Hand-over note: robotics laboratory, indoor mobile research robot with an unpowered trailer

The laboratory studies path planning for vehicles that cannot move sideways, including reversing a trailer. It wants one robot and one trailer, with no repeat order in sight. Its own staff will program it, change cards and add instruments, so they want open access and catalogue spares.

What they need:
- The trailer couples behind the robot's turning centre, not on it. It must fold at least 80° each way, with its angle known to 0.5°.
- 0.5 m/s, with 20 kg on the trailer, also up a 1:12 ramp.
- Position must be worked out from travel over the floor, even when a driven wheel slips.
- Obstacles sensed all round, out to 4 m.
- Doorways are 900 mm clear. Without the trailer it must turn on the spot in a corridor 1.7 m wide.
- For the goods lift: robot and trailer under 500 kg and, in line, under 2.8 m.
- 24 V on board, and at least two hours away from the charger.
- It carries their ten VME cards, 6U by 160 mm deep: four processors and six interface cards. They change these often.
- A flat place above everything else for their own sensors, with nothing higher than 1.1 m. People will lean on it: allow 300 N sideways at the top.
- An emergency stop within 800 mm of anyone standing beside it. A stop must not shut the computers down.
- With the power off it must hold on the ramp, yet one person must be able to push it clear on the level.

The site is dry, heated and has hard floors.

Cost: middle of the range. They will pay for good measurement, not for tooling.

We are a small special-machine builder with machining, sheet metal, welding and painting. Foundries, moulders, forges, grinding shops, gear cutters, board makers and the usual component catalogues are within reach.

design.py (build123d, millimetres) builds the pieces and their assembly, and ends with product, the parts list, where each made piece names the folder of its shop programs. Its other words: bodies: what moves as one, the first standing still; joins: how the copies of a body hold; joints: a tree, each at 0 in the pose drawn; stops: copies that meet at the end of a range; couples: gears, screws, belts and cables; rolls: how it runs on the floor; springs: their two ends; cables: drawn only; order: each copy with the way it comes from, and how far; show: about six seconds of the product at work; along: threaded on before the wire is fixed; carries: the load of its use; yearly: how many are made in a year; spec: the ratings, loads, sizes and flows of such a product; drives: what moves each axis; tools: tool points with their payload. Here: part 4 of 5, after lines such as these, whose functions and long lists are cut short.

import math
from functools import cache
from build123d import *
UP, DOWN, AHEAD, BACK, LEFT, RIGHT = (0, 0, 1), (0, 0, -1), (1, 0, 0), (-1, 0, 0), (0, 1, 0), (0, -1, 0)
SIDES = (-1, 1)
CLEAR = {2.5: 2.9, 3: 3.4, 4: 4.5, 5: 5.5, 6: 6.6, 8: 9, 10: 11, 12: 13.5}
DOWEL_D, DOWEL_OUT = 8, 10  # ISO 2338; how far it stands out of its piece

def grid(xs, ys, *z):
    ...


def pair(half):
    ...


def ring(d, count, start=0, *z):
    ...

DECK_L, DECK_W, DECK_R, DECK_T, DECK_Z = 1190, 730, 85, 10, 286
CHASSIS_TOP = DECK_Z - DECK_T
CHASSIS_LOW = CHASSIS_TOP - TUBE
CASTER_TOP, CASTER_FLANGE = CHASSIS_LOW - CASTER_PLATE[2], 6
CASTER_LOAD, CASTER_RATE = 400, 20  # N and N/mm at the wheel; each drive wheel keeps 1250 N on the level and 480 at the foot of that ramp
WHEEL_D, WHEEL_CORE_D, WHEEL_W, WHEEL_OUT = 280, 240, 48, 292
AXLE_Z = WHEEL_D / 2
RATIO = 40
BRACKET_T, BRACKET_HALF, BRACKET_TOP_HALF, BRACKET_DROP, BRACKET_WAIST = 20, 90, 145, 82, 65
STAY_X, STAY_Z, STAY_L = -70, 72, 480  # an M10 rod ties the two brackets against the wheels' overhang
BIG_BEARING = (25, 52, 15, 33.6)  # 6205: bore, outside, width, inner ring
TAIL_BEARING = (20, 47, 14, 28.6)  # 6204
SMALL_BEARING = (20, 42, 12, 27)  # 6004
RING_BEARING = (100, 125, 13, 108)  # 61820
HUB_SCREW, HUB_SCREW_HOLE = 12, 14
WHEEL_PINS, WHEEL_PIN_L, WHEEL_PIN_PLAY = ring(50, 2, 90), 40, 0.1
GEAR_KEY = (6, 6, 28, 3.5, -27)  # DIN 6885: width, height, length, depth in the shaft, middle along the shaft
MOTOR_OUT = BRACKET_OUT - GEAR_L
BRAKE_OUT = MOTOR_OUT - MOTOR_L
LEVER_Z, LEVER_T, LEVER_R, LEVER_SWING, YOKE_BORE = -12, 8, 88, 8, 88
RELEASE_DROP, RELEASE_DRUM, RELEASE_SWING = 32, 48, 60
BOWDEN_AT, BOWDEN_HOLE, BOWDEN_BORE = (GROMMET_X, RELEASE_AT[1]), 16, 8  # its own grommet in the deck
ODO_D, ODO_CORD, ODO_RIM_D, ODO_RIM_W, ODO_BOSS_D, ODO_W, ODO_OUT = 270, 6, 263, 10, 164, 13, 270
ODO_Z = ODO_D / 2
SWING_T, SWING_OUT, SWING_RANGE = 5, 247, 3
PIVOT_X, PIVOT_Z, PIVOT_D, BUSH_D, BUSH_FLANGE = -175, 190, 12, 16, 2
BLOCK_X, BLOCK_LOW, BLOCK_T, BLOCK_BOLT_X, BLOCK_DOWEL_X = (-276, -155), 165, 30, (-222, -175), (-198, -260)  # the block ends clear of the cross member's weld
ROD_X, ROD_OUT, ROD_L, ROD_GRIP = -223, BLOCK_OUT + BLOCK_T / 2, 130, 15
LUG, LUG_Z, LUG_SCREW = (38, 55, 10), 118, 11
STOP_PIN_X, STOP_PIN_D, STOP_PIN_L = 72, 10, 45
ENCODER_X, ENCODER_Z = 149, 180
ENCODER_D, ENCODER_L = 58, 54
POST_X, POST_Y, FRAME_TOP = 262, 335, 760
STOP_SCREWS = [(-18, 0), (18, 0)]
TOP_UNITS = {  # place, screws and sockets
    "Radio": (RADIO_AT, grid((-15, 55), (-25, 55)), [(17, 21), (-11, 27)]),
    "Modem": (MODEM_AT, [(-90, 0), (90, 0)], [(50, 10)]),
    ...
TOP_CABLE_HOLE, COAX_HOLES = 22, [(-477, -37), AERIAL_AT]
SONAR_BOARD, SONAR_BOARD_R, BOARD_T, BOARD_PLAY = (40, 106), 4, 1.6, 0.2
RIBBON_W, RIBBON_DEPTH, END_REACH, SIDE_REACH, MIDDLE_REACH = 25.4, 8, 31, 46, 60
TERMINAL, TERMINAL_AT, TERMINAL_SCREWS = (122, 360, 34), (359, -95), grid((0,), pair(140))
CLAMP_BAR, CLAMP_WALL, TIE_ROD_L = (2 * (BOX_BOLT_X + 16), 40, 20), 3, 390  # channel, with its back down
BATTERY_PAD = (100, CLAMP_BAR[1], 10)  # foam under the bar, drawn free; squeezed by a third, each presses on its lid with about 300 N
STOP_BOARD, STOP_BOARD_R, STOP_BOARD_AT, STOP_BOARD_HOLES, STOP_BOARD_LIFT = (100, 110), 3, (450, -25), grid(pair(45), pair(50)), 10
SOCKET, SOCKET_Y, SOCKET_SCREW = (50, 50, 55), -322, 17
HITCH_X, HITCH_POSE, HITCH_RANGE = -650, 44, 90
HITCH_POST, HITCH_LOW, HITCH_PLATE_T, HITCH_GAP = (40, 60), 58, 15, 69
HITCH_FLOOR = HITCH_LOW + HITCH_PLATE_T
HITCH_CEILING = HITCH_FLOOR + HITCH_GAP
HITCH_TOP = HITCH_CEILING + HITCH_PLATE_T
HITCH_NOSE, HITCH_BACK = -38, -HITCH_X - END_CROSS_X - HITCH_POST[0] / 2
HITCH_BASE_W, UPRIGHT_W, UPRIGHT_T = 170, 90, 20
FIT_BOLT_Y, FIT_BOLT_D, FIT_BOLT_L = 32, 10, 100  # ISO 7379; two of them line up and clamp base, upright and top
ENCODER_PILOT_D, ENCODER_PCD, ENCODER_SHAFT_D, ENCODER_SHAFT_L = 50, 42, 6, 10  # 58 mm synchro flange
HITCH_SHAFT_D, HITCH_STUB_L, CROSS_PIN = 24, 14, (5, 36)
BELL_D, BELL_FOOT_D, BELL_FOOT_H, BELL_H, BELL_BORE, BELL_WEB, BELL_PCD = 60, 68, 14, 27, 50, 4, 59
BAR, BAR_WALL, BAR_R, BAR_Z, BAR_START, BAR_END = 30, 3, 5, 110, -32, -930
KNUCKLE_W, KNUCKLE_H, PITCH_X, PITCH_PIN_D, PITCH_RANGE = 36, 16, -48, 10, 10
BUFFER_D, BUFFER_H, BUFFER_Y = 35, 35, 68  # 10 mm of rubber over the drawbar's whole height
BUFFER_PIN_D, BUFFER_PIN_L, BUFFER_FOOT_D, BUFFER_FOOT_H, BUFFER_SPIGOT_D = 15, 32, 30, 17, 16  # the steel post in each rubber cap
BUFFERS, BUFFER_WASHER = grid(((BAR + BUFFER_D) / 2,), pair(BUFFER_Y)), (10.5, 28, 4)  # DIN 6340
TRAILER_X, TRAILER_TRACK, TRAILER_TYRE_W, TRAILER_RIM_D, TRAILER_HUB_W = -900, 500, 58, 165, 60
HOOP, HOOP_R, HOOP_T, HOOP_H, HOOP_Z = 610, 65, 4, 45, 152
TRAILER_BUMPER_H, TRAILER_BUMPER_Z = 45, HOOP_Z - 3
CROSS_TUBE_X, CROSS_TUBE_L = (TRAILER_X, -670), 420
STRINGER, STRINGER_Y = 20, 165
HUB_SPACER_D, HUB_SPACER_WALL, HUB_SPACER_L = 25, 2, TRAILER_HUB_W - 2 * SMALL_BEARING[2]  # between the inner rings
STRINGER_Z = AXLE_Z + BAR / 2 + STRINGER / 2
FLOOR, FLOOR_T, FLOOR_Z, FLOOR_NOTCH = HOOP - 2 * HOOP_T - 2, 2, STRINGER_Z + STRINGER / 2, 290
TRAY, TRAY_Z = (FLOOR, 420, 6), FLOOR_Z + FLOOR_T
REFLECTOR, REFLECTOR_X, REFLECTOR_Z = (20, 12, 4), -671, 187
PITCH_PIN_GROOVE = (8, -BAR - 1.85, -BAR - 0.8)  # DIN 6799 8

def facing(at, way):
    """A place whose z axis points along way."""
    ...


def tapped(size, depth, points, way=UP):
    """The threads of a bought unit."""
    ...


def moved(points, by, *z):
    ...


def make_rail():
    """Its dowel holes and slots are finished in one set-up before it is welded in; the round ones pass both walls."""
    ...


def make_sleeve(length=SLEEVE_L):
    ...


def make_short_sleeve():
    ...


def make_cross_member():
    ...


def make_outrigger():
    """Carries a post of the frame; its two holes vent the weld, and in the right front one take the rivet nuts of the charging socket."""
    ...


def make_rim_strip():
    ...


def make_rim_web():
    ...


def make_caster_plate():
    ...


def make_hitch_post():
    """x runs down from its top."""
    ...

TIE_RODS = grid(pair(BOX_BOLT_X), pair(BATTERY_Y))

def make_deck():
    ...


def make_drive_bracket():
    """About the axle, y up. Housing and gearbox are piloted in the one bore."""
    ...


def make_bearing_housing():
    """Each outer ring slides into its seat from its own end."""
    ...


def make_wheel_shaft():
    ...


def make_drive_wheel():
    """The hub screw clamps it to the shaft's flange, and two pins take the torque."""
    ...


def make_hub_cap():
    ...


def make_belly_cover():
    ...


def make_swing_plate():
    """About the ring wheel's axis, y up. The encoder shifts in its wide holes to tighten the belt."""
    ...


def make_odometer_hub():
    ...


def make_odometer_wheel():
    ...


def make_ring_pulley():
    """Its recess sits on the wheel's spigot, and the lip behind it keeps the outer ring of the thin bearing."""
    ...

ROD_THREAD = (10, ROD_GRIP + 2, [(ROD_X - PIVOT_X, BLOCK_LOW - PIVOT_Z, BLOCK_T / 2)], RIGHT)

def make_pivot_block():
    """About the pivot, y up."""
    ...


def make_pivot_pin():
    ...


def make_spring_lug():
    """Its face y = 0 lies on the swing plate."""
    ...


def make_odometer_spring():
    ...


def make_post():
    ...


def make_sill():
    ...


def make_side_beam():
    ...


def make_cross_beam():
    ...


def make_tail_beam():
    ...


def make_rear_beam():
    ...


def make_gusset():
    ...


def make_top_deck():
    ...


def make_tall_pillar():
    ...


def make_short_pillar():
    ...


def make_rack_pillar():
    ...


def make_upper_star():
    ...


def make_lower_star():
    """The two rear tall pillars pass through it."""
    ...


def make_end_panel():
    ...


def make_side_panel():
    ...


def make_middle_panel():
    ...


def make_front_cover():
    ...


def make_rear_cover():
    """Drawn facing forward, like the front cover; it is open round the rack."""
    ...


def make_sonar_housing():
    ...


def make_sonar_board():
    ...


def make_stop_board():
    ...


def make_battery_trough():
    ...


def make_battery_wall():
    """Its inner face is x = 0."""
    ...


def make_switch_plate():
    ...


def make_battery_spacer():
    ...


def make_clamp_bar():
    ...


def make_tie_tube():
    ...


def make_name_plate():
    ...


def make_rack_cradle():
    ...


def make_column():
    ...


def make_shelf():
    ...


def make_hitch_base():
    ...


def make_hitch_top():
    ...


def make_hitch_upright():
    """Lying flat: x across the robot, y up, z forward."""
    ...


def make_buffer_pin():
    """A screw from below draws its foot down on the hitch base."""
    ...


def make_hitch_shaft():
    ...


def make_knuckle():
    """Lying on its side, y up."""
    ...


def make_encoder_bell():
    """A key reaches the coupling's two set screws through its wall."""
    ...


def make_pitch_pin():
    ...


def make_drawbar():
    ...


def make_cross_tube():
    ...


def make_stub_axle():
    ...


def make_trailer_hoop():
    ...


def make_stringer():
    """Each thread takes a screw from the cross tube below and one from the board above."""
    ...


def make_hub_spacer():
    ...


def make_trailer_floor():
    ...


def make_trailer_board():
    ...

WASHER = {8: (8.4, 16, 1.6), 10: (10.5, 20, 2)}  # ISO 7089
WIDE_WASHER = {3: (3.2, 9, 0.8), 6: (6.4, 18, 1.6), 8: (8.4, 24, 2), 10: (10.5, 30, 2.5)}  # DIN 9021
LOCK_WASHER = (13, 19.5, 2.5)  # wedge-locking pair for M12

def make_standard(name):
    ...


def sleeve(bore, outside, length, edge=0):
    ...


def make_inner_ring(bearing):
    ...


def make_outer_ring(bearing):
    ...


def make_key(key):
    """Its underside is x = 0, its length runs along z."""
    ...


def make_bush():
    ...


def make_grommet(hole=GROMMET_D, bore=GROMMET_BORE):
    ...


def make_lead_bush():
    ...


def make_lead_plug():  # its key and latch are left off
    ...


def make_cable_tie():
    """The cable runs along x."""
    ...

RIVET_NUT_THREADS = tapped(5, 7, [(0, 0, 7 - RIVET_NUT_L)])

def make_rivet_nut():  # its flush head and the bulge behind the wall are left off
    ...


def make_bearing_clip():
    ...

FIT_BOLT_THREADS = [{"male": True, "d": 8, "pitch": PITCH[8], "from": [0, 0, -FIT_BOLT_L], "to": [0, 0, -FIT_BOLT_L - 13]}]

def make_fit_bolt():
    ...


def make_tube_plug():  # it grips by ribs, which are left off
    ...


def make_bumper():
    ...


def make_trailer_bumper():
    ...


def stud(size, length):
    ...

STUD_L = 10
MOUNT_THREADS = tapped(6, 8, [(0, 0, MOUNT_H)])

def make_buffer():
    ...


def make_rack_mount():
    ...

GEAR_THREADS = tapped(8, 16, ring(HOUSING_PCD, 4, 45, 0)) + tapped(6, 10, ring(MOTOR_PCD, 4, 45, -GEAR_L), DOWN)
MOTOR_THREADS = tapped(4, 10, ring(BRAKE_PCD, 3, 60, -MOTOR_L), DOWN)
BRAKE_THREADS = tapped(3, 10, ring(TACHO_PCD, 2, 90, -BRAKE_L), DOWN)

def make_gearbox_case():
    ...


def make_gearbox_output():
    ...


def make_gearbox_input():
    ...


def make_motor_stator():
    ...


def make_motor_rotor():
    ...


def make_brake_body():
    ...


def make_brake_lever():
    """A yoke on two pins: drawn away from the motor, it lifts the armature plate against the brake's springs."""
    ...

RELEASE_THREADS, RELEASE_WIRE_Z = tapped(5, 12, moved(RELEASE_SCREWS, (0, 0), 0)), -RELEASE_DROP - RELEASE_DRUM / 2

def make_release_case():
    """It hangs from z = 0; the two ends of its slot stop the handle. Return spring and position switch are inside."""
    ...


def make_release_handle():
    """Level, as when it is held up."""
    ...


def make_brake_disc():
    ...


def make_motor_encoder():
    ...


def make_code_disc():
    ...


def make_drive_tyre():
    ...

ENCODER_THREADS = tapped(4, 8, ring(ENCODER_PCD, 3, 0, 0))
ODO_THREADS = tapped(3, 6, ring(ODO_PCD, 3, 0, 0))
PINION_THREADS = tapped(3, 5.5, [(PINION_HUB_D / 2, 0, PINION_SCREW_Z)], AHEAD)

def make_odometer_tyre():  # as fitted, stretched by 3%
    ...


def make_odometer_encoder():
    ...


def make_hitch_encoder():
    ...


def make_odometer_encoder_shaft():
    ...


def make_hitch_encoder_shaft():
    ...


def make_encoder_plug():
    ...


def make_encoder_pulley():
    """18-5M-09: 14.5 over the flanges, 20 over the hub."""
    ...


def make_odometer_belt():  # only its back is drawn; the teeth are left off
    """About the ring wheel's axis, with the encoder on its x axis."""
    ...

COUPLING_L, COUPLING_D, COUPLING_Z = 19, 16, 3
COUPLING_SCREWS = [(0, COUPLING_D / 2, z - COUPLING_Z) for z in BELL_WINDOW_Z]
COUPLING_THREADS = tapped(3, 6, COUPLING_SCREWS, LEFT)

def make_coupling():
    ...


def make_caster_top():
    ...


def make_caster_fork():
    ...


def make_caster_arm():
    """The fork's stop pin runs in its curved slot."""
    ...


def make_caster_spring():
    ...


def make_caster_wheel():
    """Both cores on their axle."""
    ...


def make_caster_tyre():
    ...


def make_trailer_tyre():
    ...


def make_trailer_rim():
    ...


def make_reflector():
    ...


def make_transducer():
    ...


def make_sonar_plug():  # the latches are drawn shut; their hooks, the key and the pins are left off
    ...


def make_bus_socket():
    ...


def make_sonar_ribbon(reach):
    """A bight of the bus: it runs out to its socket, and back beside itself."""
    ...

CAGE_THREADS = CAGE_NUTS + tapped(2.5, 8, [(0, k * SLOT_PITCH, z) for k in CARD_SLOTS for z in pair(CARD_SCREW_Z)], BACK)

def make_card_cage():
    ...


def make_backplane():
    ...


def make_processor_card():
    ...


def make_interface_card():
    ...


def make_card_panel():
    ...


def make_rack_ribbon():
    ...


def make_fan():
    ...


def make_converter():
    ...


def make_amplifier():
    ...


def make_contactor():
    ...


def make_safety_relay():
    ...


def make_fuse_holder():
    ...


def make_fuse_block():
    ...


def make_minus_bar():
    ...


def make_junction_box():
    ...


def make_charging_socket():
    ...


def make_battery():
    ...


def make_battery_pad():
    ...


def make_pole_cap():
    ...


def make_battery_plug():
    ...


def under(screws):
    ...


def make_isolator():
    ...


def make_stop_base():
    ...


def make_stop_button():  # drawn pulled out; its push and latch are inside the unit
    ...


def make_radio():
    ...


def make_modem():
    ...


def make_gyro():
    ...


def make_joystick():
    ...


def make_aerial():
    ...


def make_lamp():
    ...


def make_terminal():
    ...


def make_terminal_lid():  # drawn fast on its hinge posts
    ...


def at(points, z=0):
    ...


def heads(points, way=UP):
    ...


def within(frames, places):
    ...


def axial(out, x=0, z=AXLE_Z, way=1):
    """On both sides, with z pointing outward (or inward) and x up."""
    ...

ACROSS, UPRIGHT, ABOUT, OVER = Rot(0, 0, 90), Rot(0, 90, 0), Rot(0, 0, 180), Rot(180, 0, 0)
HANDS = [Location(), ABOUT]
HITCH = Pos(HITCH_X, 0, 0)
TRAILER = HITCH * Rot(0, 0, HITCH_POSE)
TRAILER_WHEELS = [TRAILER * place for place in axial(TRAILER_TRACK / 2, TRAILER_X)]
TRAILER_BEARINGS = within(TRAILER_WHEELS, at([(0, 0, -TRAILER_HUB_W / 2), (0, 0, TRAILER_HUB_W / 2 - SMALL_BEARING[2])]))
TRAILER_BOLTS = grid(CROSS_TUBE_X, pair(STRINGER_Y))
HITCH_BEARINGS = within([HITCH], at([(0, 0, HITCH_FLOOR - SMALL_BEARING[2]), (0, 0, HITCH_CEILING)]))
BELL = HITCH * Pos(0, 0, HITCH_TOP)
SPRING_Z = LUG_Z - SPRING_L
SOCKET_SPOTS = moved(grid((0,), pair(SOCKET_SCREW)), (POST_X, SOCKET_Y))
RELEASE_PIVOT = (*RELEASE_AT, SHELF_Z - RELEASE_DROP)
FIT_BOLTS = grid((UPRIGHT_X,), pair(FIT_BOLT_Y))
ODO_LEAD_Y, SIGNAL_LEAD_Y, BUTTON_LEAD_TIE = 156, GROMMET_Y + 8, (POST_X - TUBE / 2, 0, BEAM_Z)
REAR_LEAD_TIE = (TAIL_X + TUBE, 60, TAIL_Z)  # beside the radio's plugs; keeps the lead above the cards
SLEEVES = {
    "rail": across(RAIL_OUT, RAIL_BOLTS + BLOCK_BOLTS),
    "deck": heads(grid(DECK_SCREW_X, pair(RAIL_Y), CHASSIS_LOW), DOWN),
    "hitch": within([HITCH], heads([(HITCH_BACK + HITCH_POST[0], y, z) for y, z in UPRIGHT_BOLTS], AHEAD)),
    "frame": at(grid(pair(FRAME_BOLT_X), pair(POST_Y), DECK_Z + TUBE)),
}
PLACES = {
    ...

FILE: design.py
    "Board spacer": at(moved(STOP_BOARD_HOLES, STOP_BOARD_AT, DECK_Z)),
    "Stop board": at([STOP_BOARD_AT], DECK_Z + STOP_BOARD_LIFT),
    "Board screw": at(moved(STOP_BOARD_HOLES, STOP_BOARD_AT, DECK_Z + STOP_BOARD_LIFT + BOARD_T)),
    "Charging socket": [Pos(POST_X, SOCKET_Y, CHASSIS_LOW)],
    "Socket screw": heads(moved(SOCKET_SPOTS, (0, 0), CHASSIS_LOW - SOCKET[2]), DOWN),
    "Cable tie": within(at(grid(pair(120), pair(ODO_LEAD_Y)) + grid((0,), pair(SIGNAL_LEAD_Y)), CHASSIS_TOP), [OVER]) + [Location(Plane(BUTTON_LEAD_TIE, x_dir=LEFT, z_dir=BACK)), Location(Plane(REAR_LEAD_TIE, x_dir=LEFT, z_dir=AHEAD))],
    # hitch
    "Hitch base": [HITCH * Pos(0, 0, HITCH_LOW)],
    "Hitch top": [HITCH * Pos(0, 0, HITCH_CEILING)],
    "Hitch upright": [HITCH * Location(Plane((HITCH_BACK - UPRIGHT_T, 0, HITCH_FLOOR), x_dir=LEFT, z_dir=AHEAD))],
    "Fit bolt": within([HITCH], at(FIT_BOLTS, HITCH_TOP)),
    "Fit bolt washer": within([HITCH], heads(moved(FIT_BOLTS, (0, 0), HITCH_LOW), DOWN)),
    "Fit bolt nut": within([HITCH], heads(moved(FIT_BOLTS, (0, 0), HITCH_LOW - WASHER[10][2]), DOWN)),
    "Hitch bolt": SLEEVES["hitch"],
    "Buffer pin": within([HITCH], at(BUFFERS, HITCH_FLOOR)),
    "Buffer washer": within([HITCH], heads(moved(BUFFERS, (0, 0), HITCH_LOW), DOWN)),
    "Buffer screw": within([HITCH], heads(moved(BUFFERS, (0, 0), HITCH_LOW - BUFFER_WASHER[2]), DOWN)),
    "Buffer": within([HITCH], at(BUFFERS, HITCH_FLOOR + BUFFER_FOOT_H)),
    "Hitch bearing inner": HITCH_BEARINGS,
    "Hitch bearing outer": HITCH_BEARINGS,
    "Hitch shaft": [TRAILER * Pos(0, 0, HITCH_FLOOR)],
    "Knuckle": [TRAILER * Location(Plane((0, KNUCKLE_W / 2, BAR_Z), x_dir=AHEAD, z_dir=RIGHT))],
    "Cross pin": [TRAILER * facing((0, -CROSS_PIN[1] / 2, BAR_Z), LEFT)],
    "Encoder bell": [BELL],
    "Bell screw": within([HITCH], heads(ring(BELL_PCD, 3, 60, HITCH_CEILING), DOWN)),
    "Hitch encoder": [BELL * Pos(0, 0, BELL_H) * OVER],
    "Hitch encoder shaft": [BELL * Pos(0, 0, BELL_H) * OVER],
    "Hitch encoder plug": [BELL * Pos(-10, 0, BELL_H + ENCODER_L)],
    "Hitch encoder screw": within([BELL], heads(ring(ENCODER_PCD, 3, 0, BELL_H - BELL_WEB), DOWN)),
    "Coupling": [BELL * Pos(0, 0, COUPLING_Z)],
    "Coupling set screw": within([BELL * Pos(0, 0, COUPLING_Z)], heads(COUPLING_SCREWS, LEFT)),
    "Pitch pin": [TRAILER * facing((PITCH_X, BAR / 2, BAR_Z), LEFT)],
    "Pitch clip": [TRAILER * facing((PITCH_X, BAR / 2 + PITCH_PIN_GROOVE[1] + 0.025, BAR_Z), LEFT)],
    # trailer
    "Drawbar": [TRAILER * Pos((BAR_START + BAR_END) / 2, 0, BAR_Z)],
    "Cross tube": [TRAILER * Pos(x, 0, AXLE_Z) * ACROSS for x in CROSS_TUBE_X],
    "Short sleeve": within([TRAILER], at(TRAILER_BOLTS, AXLE_Z + BAR / 2)),
    "Stub axle": within([TRAILER], axial(CROSS_TUBE_L / 2, TRAILER_X)),
    "Trailer rim": TRAILER_WHEELS,
    "Trailer tyre": TRAILER_WHEELS,
    "Trailer bearing inner": TRAILER_BEARINGS,
    "Trailer bearing outer": TRAILER_BEARINGS,
    "Hub spacer": within(TRAILER_WHEELS, [Pos(0, 0, -HUB_SPACER_L / 2)]),
    "Axle washer": within(TRAILER_WHEELS, [Pos(0, 0, TRAILER_HUB_W / 2)]),
    "Axle screw": within(TRAILER_WHEELS, [Pos(0, 0, TRAILER_HUB_W / 2 + WIDE_WASHER[8][2])]),
    "Trailer hoop": within([TRAILER * Pos(TRAILER_X, 0, HOOP_Z)], HANDS),
    "Stringer": within([TRAILER], at(grid((TRAILER_X,), pair(STRINGER_Y), STRINGER_Z))),
    "Trailer floor": [TRAILER * Pos(TRAILER_X, 0, FLOOR_Z)],
    "Trailer board": [TRAILER * Pos(TRAILER_X, 0, TRAY_Z)],
    "Trailer bumper": [TRAILER * Pos(TRAILER_X, 0, TRAILER_BUMPER_Z)],
    "Trailer board screw": within([TRAILER], at(TRAILER_BOLTS, TRAY_Z + TRAY[2])),
    "Trailer bolt": within([TRAILER], heads(moved(TRAILER_BOLTS, (0, 0), AXLE_Z - BAR / 2), DOWN)),
    "Reflector": [TRAILER * Location(Plane((REFLECTOR_X, HOOP / 2 - HOOP_T, REFLECTOR_Z), x_dir=AHEAD, z_dir=RIGHT))],
}

# Screws and rods are class 8.8. Those in drive units, odometers, casters, hitch and trailer axles go in with medium thread locker
STANDARD = {
    "Deck screw": "ISO4762 M8x50", "Caster screw": "ISO4017 M10x16", "Bracket bolt": "ISO4762 M8x75", "Bracket nut": "ISO7040 M8",
    "Stay": f"ROD M10x{STAY_L}", "Stay nut": "ISO4032 M10", "Stay lock nut": "ISO7040 M10", "Wheel pin": f"ISO2338 {DOWEL_D}x{WHEEL_PIN_L}",
    "Bracket dowel": f"ISO2338 {DOWEL_D}x{BRACKET_T + DOWEL_OUT}", "Block dowel": f"ISO2338 {DOWEL_D}x{BLOCK_T + DOWEL_OUT}", "Release screw": "ISO7380 M5x12",
    "Housing screw": "ISO4762 M8x45", "Hub screw": f"ISO4762 M{HUB_SCREW}x55", "Motor screw": "ISO4762 M6x16", "Brake screw": "ISO4762 M4x40",
    "Motor encoder screw": "ISO4762 M3x30", "Belly screw": "ISO7380 M5x10", "Stop pin": f"ISO2338 {STOP_PIN_D}x{STOP_PIN_L}",
    "Odometer hub screw": "ISO7380 M4x12", "Ring pulley screw": "ISO7380 M4x16", "Odometer encoder screw": "ISO4017 M3x10",
    "Pulley set screw": "ISO4026 M3x5", "Block bolt": "ISO4762 M8x85", "Block nut": "ISO7040 M8", "Pivot clip": "DIN6799 9",
    "Pivot screw": "ISO7380 M6x12", "Lug screw": "ISO7380 M4x12", "Spring rod": f"ROD M10x{ROD_L}",
    "Spring rod nut": "ISO4032 M10", "Spring nut": "ISO4032 M10", "Spring lock nut": "ISO4032 M10",
    "Frame washer": "ISO7089 M8", "Frame bolt": "ISO4762 M8x55", "Top deck screw": "ISO7380 M5x16", "Pillar foot screw": "ISO10642 M6x16",
    "Lower star screw": "ISO7380 M6x16", "Upper star screw": "ISO7380 M6x16", "Top unit screw": "ISO7380 M4x16",
    "Panel screw": "ISO4762 M5x12", "Sonar screw": "ISO4762 M3x25", "Sonar nut": "CLINCH M3", "Panel nut": "CLINCH M4", "Cover screw": "ISO7380 M4x10",
    "Column foot screw": "ISO4762 M8x20", "Column top screw": "ISO7380 M8x20", "Shelf screw": "ISO7380 M5x16",
    "Terminal screw": "ISO7380 M4x12", "Switch unit screw": "ISO4762 M4x10",
    "Battery box screw": "ISO4762 M8x12", "Tie rod": f"ROD M8x{TIE_ROD_L}", "Tie rod lock nut": "ISO4032 M8", "Tie rod nut": "ISO7040 M8",
    "Battery plug screw": "ISO4762 M3x20",
    "Rack pillar screw": "ISO4762 M6x20", "Cradle screw": "ISO7380 M6x10", "Fan nut": "CLINCH M4", "Fan screw": "ISO4762 M4x45", "Cage screw": "ISO7380 M4x10",
    "Card screw": "ISO7045 M2.5x8", "Converter screw": "ISO7380 M4x10", "Deck unit screw": "ISO4762 M4x12", "Board screw": "ISO4762 M3x16",
    "Socket screw": "ISO4762 M5x70", "Fit bolt washer": "ISO7089 M10", "Fit bolt nut": "ISO7040 M8",
    "Hitch bolt": "ISO4762 M8x55", "Buffer screw": "ISO4017 M10x20",
    "Bell screw": "ISO7380 M4x20", "Hitch encoder screw": "ISO4762 M4x10", "Pitch clip": "DIN6799 8",
    "Coupling set screw": "ISO4026 M3x5", "Axle screw": "ISO7380 M8x20", "Trailer bolt": "ISO4762 M6x40", "Trailer board screw": "ISO10642 M6x16",
}


def placed(name, piece=None):
    piece = piece or make_standard(STANDARD[name])
    return [place * piece for place in PLACES[name]]


if __name__ == "__main__":
    assembly = Compound(children=[
        *placed("Rail", make_rail()),  # Rail
        *placed("Cross member", make_cross_member()),  # Cross member
        *placed("Outrigger", make_outrigger()),  # Outrigger
        *placed("Rim strip", make_rim_strip()),  # Rim strip
        *placed("Rim web", make_rim_web()),  # Rim web
        *placed("Caster plate", make_caster_plate()),  # Caster plate
        *placed("Hitch post", make_hitch_post()),  # Hitch post
        *placed("Deck", make_deck()),  # Deck
        *placed("Deck screw"),  # Deck screw
        *placed("Sleeve", make_sleeve()),  # Sleeve
        *placed("Bumper", make_bumper()),  # Bumper
        *placed("Grommet", make_grommet()),  # Grommet
        *placed("Caster top", make_caster_top()),  # Caster top
        *placed("Caster fork", make_caster_fork()),  # Caster fork
        *placed("Caster arm", make_caster_arm()),  # Caster arm
        *placed("Caster spring", make_caster_spring()),  # Caster spring
        *placed("Caster wheel", make_caster_wheel()),  # Caster wheel
        *placed("Caster tyre", make_caster_tyre()),  # Caster tyre
        *placed("Caster screw"),  # Caster screw
        *placed("Drive bracket", make_drive_bracket()),  # Drive bracket
        *placed("Bracket dowel"),  # Bracket dowel
        *placed("Bracket bolt"),  # Bracket bolt
        *placed("Bracket nut"),  # Bracket nut
        *placed("Stay"),  # Stay
        *placed("Stay nut"),  # Stay nut
        *placed("Stay lock nut"),  # Stay lock nut
        *placed("Bearing housing", make_bearing_housing()),  # Bearing housing
        *placed("Bearing clip", make_bearing_clip()),  # Bearing clip
        *placed("Housing screw"),  # Housing screw
        *placed("Wheel bearing inner", make_inner_ring(BIG_BEARING)),  # Wheel bearing inner
        *placed("Wheel bearing outer", make_outer_ring(BIG_BEARING)),  # Wheel bearing outer
        *placed("Tail bearing inner", make_inner_ring(TAIL_BEARING)),  # Tail bearing inner
        *placed("Tail bearing outer", make_outer_ring(TAIL_BEARING)),  # Tail bearing outer
        *placed("Wheel shaft", make_wheel_shaft()),  # Wheel shaft
        *placed("Gearbox key", make_key(GEAR_KEY)),  # Gearbox key
        *placed("Wheel pin"),  # Wheel pin
        *placed("Drive wheel", make_drive_wheel()),  # Drive wheel
        *placed("Drive tyre", make_drive_tyre()),  # Drive tyre
        *placed("Hub cap", make_hub_cap()),  # Hub cap
        *placed("Hub lock washer", sleeve(*LOCK_WASHER)),  # Hub lock washer
        *placed("Hub screw"),  # Hub screw
        *placed("Gearbox case", make_gearbox_case()),  # Gearbox case
        *placed("Gearbox output", make_gearbox_output()),  # Gearbox output
        *placed("Gearbox input", make_gearbox_input()),  # Gearbox input
        *placed("Motor stator", make_motor_stator()),  # Motor stator
        *placed("Motor rotor", make_motor_rotor()),  # Motor rotor
        *placed("Motor screw"),  # Motor screw
        *placed("Brake body", make_brake_body()),  # Brake body
        *placed("Brake disc", make_brake_disc()),  # Brake disc
        *placed("Brake lever", make_brake_lever()),  # Brake lever
        *placed("Brake screw"),  # Brake screw
        *placed("Motor encoder", make_motor_encoder()),  # Motor encoder
        *placed("Code disc", make_code_disc()),  # Code disc
        *placed("Motor encoder screw"),  # Motor encoder screw
        *placed("Belly cover", make_belly_cover()),  # Belly cover
        *placed("Belly screw"),  # Belly screw
        *placed("Release case", make_release_case()),  # Release case
        *placed("Release handle", make_release_handle()),  # Release handle
        *placed("Release screw"),  # Release screw
        *placed("Bowden grommet", make_grommet(BOWDEN_HOLE, BOWDEN_BORE)),  # Bowden grommet
        *placed("Swing plate", make_swing_plate()),  # Swing plate
        *placed("Stop pin"),  # Stop pin
        *placed("Odometer hub", make_odometer_hub()),  # Odometer hub
        *placed("Odometer hub screw"),  # Odometer hub screw
        *placed("Ring bearing inner", make_inner_ring(RING_BEARING)),  # Ring bearing inner
        *placed("Ring bearing outer", make_outer_ring(RING_BEARING)),  # Ring bearing outer
        *placed("Odometer wheel", make_odometer_wheel()),  # Odometer wheel
        *placed("Odometer tyre", make_odometer_tyre()),  # Odometer tyre
        *placed("Ring pulley", make_ring_pulley()),  # Ring pulley
        *placed("Ring pulley screw"),  # Ring pulley screw
        *placed("Odometer belt", make_odometer_belt()),  # Odometer belt
        *placed("Odometer encoder", make_odometer_encoder()),  # Odometer encoder
        *placed("Odometer encoder shaft", make_odometer_encoder_shaft()),  # Odometer encoder shaft
        *placed("Odometer encoder washer", sleeve(*WIDE_WASHER[3])),  # Odometer encoder washer
        *placed("Odometer encoder screw"),  # Odometer encoder screw
        *placed("Encoder pulley", make_encoder_pulley()),  # Encoder pulley
        *placed("Pulley set screw"),  # Pulley set screw
        *placed("Pivot block", make_pivot_block()),  # Pivot block
        *placed("Block dowel"),  # Block dowel
        *placed("Block bolt"),  # Block bolt
        *placed("Block nut"),  # Block nut
        *placed("Pivot bush", make_bush()),  # Pivot bush
        *placed("Pivot pin", make_pivot_pin()),  # Pivot pin
        *placed("Pivot clip"),  # Pivot clip
        *placed("Pivot washer", sleeve(*WIDE_WASHER[6])),  # Pivot washer
        *placed("Pivot screw"),  # Pivot screw
        *placed("Spring lug", make_spring_lug()),  # Spring lug
        *placed("Lug screw"),  # Lug screw
        *placed("Spring rod"),  # Spring rod
        *placed("Spring rod nut"),  # Spring rod nut
        *placed("Odometer spring", make_odometer_spring()),  # Odometer spring
        *placed("Spring washer", sleeve(*WIDE_WASHER[10])),  # Spring washer
        *placed("Spring nut"),  # Spring nut
        *placed("Spring lock nut"),  # Spring lock nut
        *placed("Post", make_post()),  # Post
        *placed("Sill", make_sill()),  # Sill
        *placed("Side beam", make_side_beam()),  # Side beam
        *placed("Cross beam", make_cross_beam()),  # Cross beam
        *placed("Tail beam", make_tail_beam()),  # Tail beam
        *placed("Rear beam", make_rear_beam()),  # Rear beam
        *placed("Gusset", make_gusset()),  # Gusset
        *placed("Tube plug", make_tube_plug()),  # Tube plug
        *placed("Pilot lamp", make_lamp()),  # Pilot lamp
        *placed("Frame washer"),  # Frame washer
        *placed("Frame bolt"),  # Frame bolt
        *placed("Rivet nut", make_rivet_nut()),  # Rivet nut
        *placed("Top deck", make_top_deck()),  # Top deck
        *placed("Top deck screw"),  # Top deck screw
        *placed("Tall pillar", make_tall_pillar()),  # Tall pillar
        *placed("Short pillar", make_short_pillar()),  # Short pillar
        *placed("Pillar foot screw"),  # Pillar foot screw
        *placed("Lower star", make_lower_star()),  # Lower star
        *placed("Lower star screw"),  # Lower star screw
        *placed("Upper star", make_upper_star()),  # Upper star
        *placed("Upper star screw"),  # Upper star screw
        *placed("Stop button base", make_stop_base()),  # Stop button base
        *placed("Stop button", make_stop_button()),  # Stop button
        *placed("Radio", make_radio()),  # Radio
        *placed("Modem", make_modem()),  # Modem
        *placed("Gyro", make_gyro()),  # Gyro
        *placed("Joystick", make_joystick()),  # Joystick
        *placed("Aerial", make_aerial()),  # Aerial
        *placed("Top unit screw"),  # Top unit screw
        *placed("Lead bush", make_lead_bush()),  # Lead bush
        *placed("Lead plug", make_lead_plug()),  # Lead plug
        *placed("End panel", make_end_panel()),  # End panel
        *placed("Side panel", make_side_panel()),  # Side panel
        *placed("Middle panel", make_middle_panel()),  # Middle panel
        *placed("Panel nut"),  # Panel nut
        *placed("Panel screw"),  # Panel screw
        *placed("Sonar housing", make_sonar_housing()),  # Sonar housing
        *placed("Sonar board", make_sonar_board()),  # Sonar board
        *placed("Transducer", make_transducer()),  # Transducer
        *placed("Sonar plug", make_sonar_plug()),  # Sonar plug
        *placed("Bus socket", make_bus_socket()),  # Bus socket
        *placed("End ribbon", make_sonar_ribbon(END_REACH)),  # End ribbon
        *placed("Side ribbon", make_sonar_ribbon(SIDE_REACH)),  # Side ribbon
        *placed("Middle ribbon", make_sonar_ribbon(MIDDLE_REACH)),  # Middle ribbon
        *placed("Sonar nut"),  # Sonar nut
        *placed("Sonar screw"),  # Sonar screw
        *placed("Front cover", make_front_cover()),  # Front cover
        *placed("Rear cover", make_rear_cover()),  # Rear cover
        *placed("Cover screw"),  # Cover screw
        *placed("Column", make_column()),  # Column
        *placed("Column foot screw"),  # Column foot screw
        *placed("Column top screw"),  # Column top screw
        *placed("Shelf", make_shelf()),  # Shelf
        *placed("Shelf screw"),  # Shelf screw
        *placed("Terminal", make_terminal()),  # Terminal
        *placed("Terminal lid", make_terminal_lid()),  # Terminal lid
        *placed("Terminal screw"),  # Terminal screw
        *placed("Battery trough", make_battery_trough()),  # Battery trough
        *placed("Battery wall", make_battery_wall()),  # Battery wall
        *placed("Battery spacer", make_battery_spacer()),  # Battery spacer
        *placed("Battery box screw"),  # Battery box screw
        *placed("Battery", make_battery()),  # Battery
        *placed("Battery pad", make_battery_pad()),  # Battery pad
        *placed("Pole cap", make_pole_cap()),  # Pole cap
        *placed("Tie rod"),  # Tie rod
        *placed("Tie rod lock nut"),  # Tie rod lock nut
        *placed("Tie tube", make_tie_tube()),  # Tie tube
        *placed("Clamp bar", make_clamp_bar()),  # Clamp bar
        *placed("Tie rod nut"),  # Tie rod nut
        *placed("Name plate", make_name_plate()),  # Name plate
        *placed("Battery plug", make_battery_plug()),  # Battery plug
        *placed("Service plug", make_battery_plug()),  # Service plug
        *placed("Battery plug washer", sleeve(*WIDE_WASHER[3])),  # Battery plug washer
        *placed("Battery plug screw"),  # Battery plug screw
        *placed("Switch plate", make_switch_plate()),  # Switch plate
        *placed("Fuse holder", make_fuse_holder()),  # Fuse holder
        *placed("Charge fuse", make_fuse_holder()),  # Charge fuse
        *placed("Isolator", make_isolator()),  # Isolator
        *placed("Fuse block", make_fuse_block()),  # Fuse block
        *placed("Switch unit screw"),  # Switch unit screw
        *placed("Rack pillar", make_rack_pillar()),  # Rack pillar
        *placed("Rack pillar screw"),  # Rack pillar screw
        *placed("Rack mount", make_rack_mount()),  # Rack mount
        *placed("Rack cradle", make_rack_cradle()),  # Rack cradle
        *placed("Cradle screw"),  # Cradle screw
        *placed("Fan", make_fan()),  # Fan
        *placed("Fan nut"),  # Fan nut
        *placed("Fan screw"),  # Fan screw
        *placed("Card cage", make_card_cage()),  # Card cage
        *placed("Backplane", make_backplane()),  # Backplane
        *placed("Cage screw"),  # Cage screw
        *placed("Processor card", make_processor_card()),  # Processor card
        *placed("Processor panel", make_card_panel()),  # Processor panel
        *placed("Interface card", make_interface_card()),  # Interface card
        *placed("Interface panel", make_card_panel()),  # Interface panel
        *placed("Card screw"),  # Card screw
        *placed("Rack ribbon", make_rack_ribbon()),  # Rack ribbon
        *placed("Converter", make_converter()),  # Converter
        *placed("Converter screw"),  # Converter screw
        *placed("Amplifier", make_amplifier()),  # Amplifier
        *placed("Contactor", make_contactor()),  # Contactor
        *placed("Safety relay", make_safety_relay()),  # Safety relay
        *placed("Minus bar", make_minus_bar()),  # Minus bar
        *placed("Junction box", make_junction_box()),  # Junction box
        *placed("Deck unit screw"),  # Deck unit screw
        *placed("Board spacer", sleeve(CLEAR[3], 7, STOP_BOARD_LIFT)),  # Board spacer
        *placed("Stop board", make_stop_board()),  # Stop board
        *placed("Board screw"),  # Board screw
        *placed("Charging socket", make_charging_socket()),  # Charging socket
        *placed("Socket screw"),  # Socket screw
        *placed("Cable tie", make_cable_tie()),  # Cable tie
        *placed("Hitch base", make_hitch_base()),  # Hitch base
        *placed("Hitch top", make_hitch_top()),  # Hitch top
        *placed("Hitch upright", make_hitch_upright()),  # Hitch upright
        *placed("Fit bolt", make_fit_bolt()),  # Fit bolt
        *placed("Fit bolt washer"),  # Fit bolt washer
        *placed("Fit bolt nut"),  # Fit bolt nut
        *placed("Hitch bolt"),  # Hitch bolt
        *placed("Buffer pin", make_buffer_pin()),  # Buffer pin
        *placed("Buffer washer", sleeve(*BUFFER_WASHER)),  # Buffer washer
        *placed("Buffer screw"),  # Buffer screw
        *placed("Buffer", make_buffer()),  # Buffer
        *placed("Hitch bearing inner", make_inner_ring(SMALL_BEARING)),  # Hitch bearing inner
        *placed("Hitch bearing outer", make_outer_ring(SMALL_BEARING)),  # Hitch bearing outer
        *placed("Hitch shaft", make_hitch_shaft()),  # Hitch shaft
        *placed("Knuckle", make_knuckle()),  # Knuckle
        *placed("Cross pin", sleeve(3, *CROSS_PIN, 0.3)),  # Cross pin
        *placed("Encoder bell", make_encoder_bell()),  # Encoder bell
        *placed("Bell screw"),  # Bell screw
        *placed("Hitch encoder", make_hitch_encoder()),  # Hitch encoder
        *placed("Hitch encoder shaft", make_hitch_encoder_shaft()),  # Hitch encoder shaft
        *placed("Hitch encoder plug", make_encoder_plug()),  # Hitch encoder plug
        *placed("Hitch encoder screw"),  # Hitch encoder screw
        *placed("Coupling", make_coupling()),  # Coupling
        *placed("Coupling set screw"),  # Coupling set screw
        *placed("Pitch pin", make_pitch_pin()),  # Pitch pin
        *placed("Pitch clip"),  # Pitch clip
        *placed("Drawbar", make_drawbar()),  # Drawbar
        *placed("Cross tube", make_cross_tube()),  # Cross tube
        *placed("Short sleeve", make_short_sleeve()),  # Short sleeve
        *placed("Stub axle", make_stub_axle()),  # Stub axle
        *placed("Trailer rim", make_trailer_rim()),  # Trailer rim
        *placed("Trailer tyre", make_trailer_tyre()),  # Trailer tyre
        *placed("Trailer bearing inner", make_inner_ring(SMALL_BEARING)),  # Trailer bearing inner
        *placed("Trailer bearing outer", make_outer_ring(SMALL_BEARING)),  # Trailer bearing outer
        *placed("Hub spacer", make_hub_spacer()),  # Hub spacer
        *placed("Axle washer", sleeve(*WIDE_WASHER[8])),  # Axle washer
        *placed("Axle screw"),  # Axle screw
        *placed("Trailer hoop", make_trailer_hoop()),  # Trailer hoop
        *placed("Stringer", make_stringer()),  # Stringer
        *placed("Trailer floor", make_trailer_floor()),  # Trailer floor
        *placed("Trailer board", make_trailer_board()),  # Trailer board
        *placed("Trailer bumper", make_trailer_bumper()),  # Trailer bumper
        *placed("Trailer board screw"),  # Trailer board screw
        *placed("Trailer bolt"),  # Trailer bolt
        *placed("Reflector", make_reflector()),  # Reflector
    ])


# ---- The product
def copies(*names):
    return [f"{name}-{k + 1}" for name in names for k in range(len(PLACES[name]))]


def share(k, of, *names):
    """The copies that belong to the k-th of several like units."""
    return [copy for name in names for n in [len(PLACES[name]) // of] for copy in copies(name)[k * n:(k + 1) * n]]


def made(material, finish, *names, **more):
    return {name: {"folder": name.lower().replace(" ", "_"), "material": material, "finish": finish, **more} for name in names}


def part_of(unit, finish, grams, material="steel", **more):
    return {"bought": unit, "finish": finish, "material": material, "grams": grams, **more}


STEEL, STRONG_STEEL, SHEET, ALLOY = "mild steel S235", "structural steel S355", "aluminium 5052-H32", "aluminium 6061-T6"
BLACK, WHITE, GREY, CHROMATE, PINK = "black paint", "#e4ecf2 paint", "#a3b0ae paint", "#8f8748 paint", "#d3a999 plastic"
CASTER = f"sprung twin-wheel swivel caster 150 mm, 200 kg, with a spring for {CASTER_LOAD} N at {CASTER_TOP} mm and {CASTER_RATE} N/mm, 21 mm of bump and 11 of droop"
GEARBOX = "planetary gearbox 40:1, 90 N m"
MOTOR = "flat-armature DC motor 24 V 250 W, 2000 rpm"
BRAKE = "spring-applied brake 24 V 11 W, 2 N m, with hand release"
RELEASE_UNIT = "hold-to-run lever for a Bowden cable, spring return, 25 mm of pull, with a 24 V position contact"
TACHO = "hollow-shaft optical encoder 5 V, 500 lines"
ODO_ENCODER = "incremental optical encoder 58 mm with clamping flange, 5 V, 500 lines"
HITCH_ENCODER = "absolute encoder 58 mm with synchro flange, 12 V, 12 bit"
THIN_BEARING = "thin-section ball bearing 61820-2RS"
TRAILER_WHEEL = "trolley wheel 280 x 58 with ribbed tyre"
RIBBON, RIBBONS = "20-way ribbon bus with an IDC socket pressed on for each sonar", ("End ribbon", "Side ribbon", "Middle ribbon")
SUBRACK = "VME subrack 6U x 84 HP with handles, 21-slot backplane and eight M4 press-in nuts"
PROCESSOR = "VME processor card 68040 with Ethernet, 5 V 20 W"
INTERFACE = "VME interface card (sonar, counter, analogue, serial, digital with watchdog, digital), 5 V 8 W"
STOP_BUTTON = "emergency stop button 40 mm, two normally closed contacts, 24 V 6 A, in its case with a socket"
TERMINAL_UNIT = "portable operator terminal 12 V 8 W, with a socket"

pieces = {
    **made(STEEL, BLACK, "Rail", "Cross member", "Outrigger", "Rim strip", "Rim web", "Caster plate", "Hitch post", "Drive bracket", "Clamp bar", "Cross tube", "Stub axle", "Sleeve", "Short sleeve"),
    **made(STRONG_STEEL, BLACK, "Drawbar"),
    **made(STEEL, WHITE, "Post", "Sill", "Side beam", "Cross beam", "Tail beam", "Rear beam", "Gusset", "Battery wall", "Battery spacer", "Switch plate"),
    **made(STRONG_STEEL, WHITE, "Battery trough"),
    **made(SHEET, WHITE, "Deck", threads=tapped(8, DECK_T, moved(TIE_RODS, (0, 0), DECK_T))),
    **made(SHEET, WHITE, "End panel", "Side panel", "Middle panel"),
    **made(SHEET, GREY, "Front cover", "Rear cover"),
    **made(SHEET, "#ccd6dc paint", "Top deck", "Belly cover"),
    **made(SHEET, "#62787a paint", "Rack cradle"),
    **made(SHEET, "#bdb486 anodised aluminium", "Upper star"),
    **made(SHEET, "aluminium", "Lower star", "Swing plate", "Shelf", "Trailer floor"),
    **made(ALLOY, "aluminium", "Drive wheel", "Odometer hub", "Odometer wheel", "Ring pulley", "Spring lug", "Tall pillar", "Short pillar", "Rack pillar"),
    **made(ALLOY, "aluminium", "Pivot block", threads=tapped(*ROD_THREAD)),
    **made("aluminium 7075-T6", "#ddd3ae anodised aluminium", "Hitch base", "Hitch top", "Hitch upright"),
    **made(ALLOY, "#14161a anodised aluminium", "Encoder bell"),
    **made("aluminium 6063-T6", "aluminium", "Trailer hoop", "Stringer"),
    **made("aluminium 6063-T6", "#565c54 anodised aluminium", "Column"),
    **made(STEEL, "zinc steel", "Hub spacer", "Tie tube"),
    **made("alloy steel 42CrMo4", "zinc steel", "Hitch shaft", "Knuckle", "Pitch pin"),  # as sold, about 30 HRC
    **made("alloy steel 42CrMo4", "blackened steel", "Buffer pin"),
    **made("steel C45", "blackened steel", "Bearing housing", "Wheel shaft"),
    **made("free-cutting steel 11SMnPb30", "zinc steel", "Hub cap"),
    **made("stainless steel 303", "stainless steel", "Pivot pin"),
    **made("stainless steel 304", "stainless steel", "Odometer spring"),
    **made("acetal (POM)", "black plastic", "Sonar housing"),
    **made("acrylic", "#f6f5ea plastic", "Name plate"),
    **made("plywood", "#ded5bc paint", "Trailer board"),
    **made("FR4", "green", "Sonar board", "Stop board"),
    **{name: {"bought": standard, **({} if name in ("Hub screw", "Sonar screw") else {"finish": "zinc steel"})} for name, standard in STANDARD.items()},
    "Pivot washer": part_of("wide washer DIN 9021 for M6", "zinc steel", 2.8),
    "Axle washer": part_of("wide washer DIN 9021 for M8", "zinc steel", 6.2),
    "Spring washer": part_of("wide washer DIN 9021 for M10", "zinc steel", 12),
    "Buffer washer": part_of("thick hardened washer DIN 6340 for M10", "blackened steel", 16),
    **dict.fromkeys(("Odometer encoder washer", "Battery plug washer"), part_of("wide washer DIN 9021 for M3", "zinc steel", 0.35)),
    "Hub lock washer": part_of("wedge-locking washer pair for M12", "zinc steel", 2.9),
    "Bearing clip": part_of("external circlip DIN 471 20 x 1.2", "blackened steel", 1.3, "spring steel", flexible=True),
    "Rivet nut": part_of("knurled blind rivet nut M5 with flush head", "zinc steel", 1.6, threads=RIVET_NUT_THREADS),
    "Fit bolt": part_of(f"shoulder screw ISO 7379 {FIT_BOLT_D} x {FIT_BOLT_L}, M8", "zinc steel", 75, threads=FIT_BOLT_THREADS),
    "Cross pin": part_of("slotted spring pin ISO 8752 {} x {}".format(*CROSS_PIN), "blackened steel", 3.4, "spring steel"),
    **{f"{use} bearing {side}": {"bought": f"BEARING {size}"} for use, size in (("Wheel", 6205), ("Tail", 6204), ("Hitch", 6004), ("Trailer", 6004)) for side in ("inner", "outer")},  # each wheel, tail, hitch and trailer bearing is a 2RS, sealed and greased for life
    "Ring bearing inner": part_of(THIN_BEARING, "steel", 120),
    "Ring bearing outer": part_of(THIN_BEARING, "steel", 190),
    "Gearbox key": part_of("parallel key DIN 6885 A 6x6x28", "steel", 8),
    "Bumper": part_of("rubber bumper profile 38 x 15, by the metre", "black rubber", 2200, "rubber EPDM"),
    "Trailer bumper": part_of("rubber bumper profile 45 x 15, by the metre", "black rubber", 1600, "rubber EPDM"),
    "Grommet": part_of("cable grommet for a 50 mm hole", "black rubber", 12, "rubber EPDM"),
    "Bowden grommet": part_of(f"cable grommet for a {BOWDEN_HOLE} mm hole", "black rubber", 3, "rubber EPDM"),
    "Lead bush": part_of(f"push-in cable grommet for a {TOP_CABLE_HOLE} mm hole", "black rubber", 1, "rubber EPDM"),
    "Lead plug": part_of("keyed circular plug with latch, 8 ways", "black plastic", 12, "PA6"),
    "Cable tie": part_of("self-adhesive cable tie mount 25 x 25 with its tie", "white plastic", 2, "PA6"),
    "Tube plug": part_of("ribbed tube end plug 40 x 30", "white plastic", 6, "HDPE"),
    "Caster top": part_of(CASTER, CHROMATE, 950),
    "Caster fork": part_of(CASTER, CHROMATE, 1500),
    "Caster arm": part_of(CASTER, CHROMATE, 900),
    "Caster spring": part_of(CASTER, "#2a5c8c paint", 96, "spring steel"),
    "Caster wheel": part_of(CASTER, "aluminium", 1300, "aluminium"),
    "Caster tyre": part_of(CASTER, "#cfc9b4 plastic", 260, "TPU"),
    "Drive tyre": part_of("polyurethane tread ring 280 x 48, for bonding on a 240 core", "#2f7562 plastic", 930, "TPU"),
    "Gearbox case": part_of(GEARBOX, "dark grey paint", 4000, threads=GEAR_THREADS),
    "Gearbox output": part_of(GEARBOX, "steel", 290),
    "Gearbox input": part_of(GEARBOX, "steel", 90),
    "Motor stator": part_of(MOTOR, "#30506e paint", 3700, threads=MOTOR_THREADS),
    "Motor rotor": part_of(MOTOR, "copper", 420),
    "Brake body": part_of(BRAKE, "blackened steel", 800, threads=BRAKE_THREADS),
    "Brake disc": part_of(BRAKE, "steel", 70),
    "Brake lever": part_of(BRAKE, "zinc steel", 75),
    "Release case": part_of(RELEASE_UNIT, BLACK, 260, "aluminium", threads=RELEASE_THREADS),
    "Release handle": part_of(RELEASE_UNIT, BLACK, 130, "aluminium"),
    "Motor encoder": part_of(TACHO, "black plastic", 60, "ABS"),
    "Code disc": part_of(TACHO, "aluminium", 4, "aluminium"),
    "Odometer tyre": part_of("O-ring tyre 250 x 6", "black rubber", 28, "rubber NBR"),
    "Encoder pulley": part_of("timing pulley HTD 5M, 18 teeth, 10 mm bore", "aluminium", 22, "aluminium", threads=PINION_THREADS),
    "Odometer belt": part_of("timing belt HTD 660-5M-9", "black rubber", 16, "rubber CR"),
    "Odometer encoder": part_of(ODO_ENCODER, "#8e9ca0 paint", 220, "aluminium", threads=ODO_THREADS),
    "Odometer encoder shaft": part_of(ODO_ENCODER, "steel", 40),
    "Pivot bush": part_of("flanged sintered bronze bush 12 x 16 x 14", "bronze", 12, "sintered bronze"),
    "Hitch encoder": part_of(HITCH_ENCODER, "#182a6a paint", 260, "aluminium", threads=ENCODER_THREADS),
    "Hitch encoder shaft": part_of(HITCH_ENCODER, "steel", 14),
    "Hitch encoder plug": part_of(HITCH_ENCODER, "aluminium", 40, "aluminium"),
    "Coupling": part_of("bellows coupling 6 to 6 mm", "stainless steel", 9, threads=COUPLING_THREADS),
    "Buffer": part_of(f"push-on rubber buffer {BUFFER_D} x {BUFFER_H} for a {BUFFER_PIN_D} mm pin, 80 Shore A", "black rubber", 35, "rubber NBR"),
    "Trailer rim": part_of(TRAILER_WHEEL, "#b4c2c6 plastic", 420, "PP"),
    "Trailer tyre": part_of(TRAILER_WHEEL, "black rubber", 1300, "rubber NR"),
    "Reflector": part_of("self-adhesive reflector 20 x 12", "#a8281c plastic", 1, "acrylic"),
    "Transducer": part_of("ultrasonic transducer 40 kHz, 24 mm", "#4a4e54 plastic", 6, "ABS"),
    "Sonar plug": part_of("right-angle IDC header DIN 41651 with short latches, 2 x 10 ways", "#e2e6ee plastic", 7, "PBT-GF30"),
    "Bus socket": part_of(RIBBON, "#7c8488 plastic", 3, "PBT-GF30"),
    **dict.fromkeys(RIBBONS, part_of(RIBBON, PINK, 2.5, "PVC", flexible=True)),
    "Rack ribbon": part_of("20-way ribbon cable with two IDC plugs", PINK, 30, "PVC", flexible=True),
    "Rack mount": part_of("anti-vibration mount 25 x 20, M6 male and female", "black rubber", 25, "rubber NR", threads=stud(6, STUD_L) + MOUNT_THREADS),
    "Card cage": part_of(SUBRACK, "#dde6ee paint", 3400, "aluminium", threads=CAGE_THREADS),
    "Backplane": part_of(SUBRACK, "#1f5c3c plastic", 1400, "FR4"),
    "Processor card": part_of(PROCESSOR, "#2c6a52 plastic", 420, "FR4"),
    "Processor panel": part_of(PROCESSOR, "aluminium", 45, "aluminium"),
    "Interface card": part_of(INTERFACE, "#2c6a52 plastic", 300, "FR4"),
    "Interface panel": part_of(INTERFACE, "aluminium", 45, "aluminium"),
    "Fan": part_of("fan 119 x 38 with finger guard, 12 V 4 W", "black plastic", 250, "PBT-GF30"),
    "Converter": part_of("DC-DC converter 24 V to 5 V 40 A, +12 V 8 A and -12 V 1 A, outputs current-limited", "black paint", 3200, "aluminium"),
    "Amplifier": part_of("PWM servo amplifier 24 V, 12.5 A continuous, 25 A peak, with enable input", "#24407c paint", 450, "aluminium"),
    "Contactor": part_of("two-pole contactor, 24 V coil 7 W, 2 x 40 A, with mirror contact and a 47 ohm precharge resistor across each pole", "black plastic", 400, "PBT-GF30 V0"),
    "Safety relay": part_of("two-channel emergency stop relay 24 V 2.5 W, three force-guided 6 A contacts, cross-short detection, monitored reset", "#d8b820 plastic", 320, "PC-ABS V0"),
    "Charge fuse": part_of("covered fuse holder with 25 A strip fuse", "black plastic", 110, "PBT-GF30 V0"),
    "Fuse holder": part_of("covered fuse holder with 63 A strip fuse", "black plastic", 110, "PBT-GF30 V0"),
    "Fuse block": part_of("covered fuse block 100 A with blade fuses of 20, 5, 20 and 20 A", "black plastic", 140, "PBT-GF30 V0"),
    "Minus bar": part_of("bus bar 100 A, four studs", "brass", 120, "brass"),
    "Junction box": part_of("signal junction box with terminal strips, five ribbon sockets and 12 V fuses of 1, 2, 2 and 1 A", "#7c8488 plastic", 600, "ABS"),
    "Board spacer": part_of("nylon spacer 7 x 3.4 x 10", "white plastic", 0.4, "PA6"),
    "Charging socket": part_of("shrouded charging socket 24 V 25 A in its case, with a contact that the plug opens", "white plastic", 150, "PC"),
    "Battery": part_of("sealed lead-acid traction battery 6 V 330 Ah, J305, with two lifting eyes", "#1a1c20 plastic", 44000, "PP"),
    "Battery pad": part_of("self-adhesive EPDM foam pad {} x {} x {}".format(*BATTERY_PAD), "black rubber", 6, "foam"),
    "Pole cap": part_of("battery terminal clamp with insulating cap", "#b42418 plastic", 60, "PVC"),
    "Battery plug": part_of("pair of two-pole battery connectors SB50, 10 mm2 contacts", "#dde2ec plastic", 70, "PC"),
    "Service plug": part_of("pair of two-pole battery connectors SB50, one of them bridged", "black plastic", 80, "PC"),
    "Isolator": part_of("surface-mounted battery isolator switch 24 V 100 A", "black plastic", 240, "PA6-GF30"),
    "Stop button base": part_of(STOP_BUTTON, "#e8eef4 plastic", 90, "PC", threads=under(STOP_SCREWS)),
    "Stop button": part_of(STOP_BUTTON, "#c0180e plastic", 25, "PC"),
    "Pilot lamp": part_of("pilot lamp 12 V 0.5 W, 8 mm", "#d04038 plastic", 5, "PC"),
    "Radio": part_of("radio Ethernet bridge 12 V 10 W", "#e6f2f0 paint", 1100, "aluminium", threads=under(TOP_UNITS["Radio"][1])),
    "Modem": part_of("serial radio modem 12 V 3 W", "black plastic", 500, "ABS", threads=under(TOP_UNITS["Modem"][1])),
    "Gyro": part_of("rate gyro 12 V 2 W", "white paint", 220, "aluminium", threads=under(TOP_UNITS["Gyro"][1])),
    "Joystick": part_of("joystick box with enable button, 24 V", "black plastic", 450, "ABS", threads=under(TOP_UNITS["Joystick"][1])),
    "Aerial": part_of("rod aerial on a round foot", "#1c2a3c plastic", 90, "ABS", threads=under(TOP_UNITS["Aerial"][1])),
    "Terminal": part_of(TERMINAL_UNIT, "black plastic", 1400, "ABS", threads=under(TERMINAL_SCREWS)),
    "Terminal lid": part_of(TERMINAL_UNIT, "#64808c plastic", 500, "ABS"),
}

# Bodies, joints and what couples them
HAND = ("right", "left")
CORNER = ("rear right", "rear left", "front right", "front left")
TRAILER_ACROSS = list(Vector(LEFT).rotate(Axis.Z, HITCH_POSE))
WHEEL_TORQUE, WHEEL_PEAK, WHEEL_SPEED = 38, 76, 300  # at the amplifier's 12.5 and 25 A: 0.09 N m an ampere, 40:1, 85%; 2000 rpm
bodies, joints, stops, couples, springs, drives, joins = {"base": []}, [], [], [], [], [], []


def hinge(name, on, members, spot, axis, **more):
    bodies[name] = members
    joints.append({"name": name, "type": "hinge", "on": on, "moves": name, "at": list(spot), "axis": list(axis), **more})


def join(kind, firsts, seconds):
    """Pairs the two lists in order; the shorter one is spread evenly over the longer."""
    count = max(len(firsts), len(seconds))
    joins.extend([firsts[k * len(firsts) // count], seconds[k * len(seconds) // count], kind] for k in range(count))


def join_all(kind, first, second):
    join(kind, copies(first), copies(second))


def sleeves(use):
    return [f"Sleeve-{PLACES['Sleeve'].index(place) + 1}" for place in SLEEVES[use]]


hinge("release", "base", ["Release handle-1"], RELEASE_PIVOT, RIGHT, range=[0, RELEASE_SWING], holds_by="hand")
stops += [{"joint": "release", "at": end, "between": ["Release handle-1", "Release case-1"]} for end in (0, RELEASE_SWING)]

for k, (s, hand) in enumerate(zip(SIDES, HAND)):
    n = k + 1
    hinge(f"{hand} wheel", "base", share(k, 2, "Wheel shaft", "Wheel bearing inner", "Tail bearing inner", "Bearing clip", "Gearbox key", "Wheel pin", "Drive wheel", "Drive tyre", "Hub cap", "Hub lock washer", "Hub screw", "Gearbox output"), (0, s * WHEEL_OUT, AXLE_Z), LEFT)
    hinge(f"{hand} rotor", "base", share(k, 2, "Motor rotor", "Gearbox input", "Brake disc", "Code disc"), (0, s * MOTOR_OUT, AXLE_Z), LEFT)
    couples.append({"follows": f"{hand} rotor", "drive": f"{hand} wheel", "ratio": RATIO, "between": [f"Gearbox input-{n}", f"Gearbox output-{n}"], "unit": True})
    drives.append({"joint": f"{hand} wheel", "by": [f"Motor stator-{n}", f"Motor rotor-{n}"], "rated": WHEEL_TORQUE, "peak": WHEEL_PEAK, "speed": WHEEL_SPEED, "brake": True})
    hinge(f"{hand} brake lever", "base", [f"Brake lever-{n}"], (0, s * (BRAKE_OUT + LEVER_Z), AXLE_Z), (s, 0, 0), range=[0, LEVER_SWING])
    couples.append({"follows": f"{hand} brake lever", "drive": "release", "ratio": LEVER_SWING / RELEASE_SWING, "cable": True})
    swing = f"{hand} odometer swing"
    hinge(swing, "base", share(k, 2, "Swing plate", "Odometer hub", "Odometer hub screw", "Ring bearing inner", "Odometer belt", "Odometer encoder", "Odometer encoder washer", "Odometer encoder screw", "Pivot pin", "Pivot clip", "Pivot washer", "Pivot screw", "Spring lug", "Lug screw"), (PIVOT_X, s * ROD_OUT, PIVOT_Z), LEFT, range=list(pair(SWING_RANGE)))
    stops += [{"joint": swing, "at": end, "between": [f"Swing plate-{n}", f"Stop pin-{n}"]} for end in pair(SWING_RANGE)]
    springs.append({"copy": f"Odometer spring-{n}", "from": ["base", [ROD_X, s * ROD_OUT, SPRING_Z]], "to": [swing, [ROD_X, s * ROD_OUT, LUG_Z]]})
    hinge(f"{hand} odometer wheel", swing, share(k, 2, "Odometer wheel", "Odometer tyre", "Ring bearing outer", "Ring pulley", "Ring pulley screw"), (0, s * ODO_OUT, ODO_Z), LEFT)
    hinge(f"{hand} odometer encoder", swing, share(k, 2, "Odometer encoder shaft", "Encoder pulley", "Pulley set screw"), (ENCODER_X, s * SWING_OUT, ENCODER_Z), LEFT)
    couples.append({"follows": f"{hand} odometer encoder", "drive": f"{hand} odometer wheel", "between": [f"Encoder pulley-{n}", f"Ring pulley-{n}"], "belt": f"Odometer belt-{n}"})
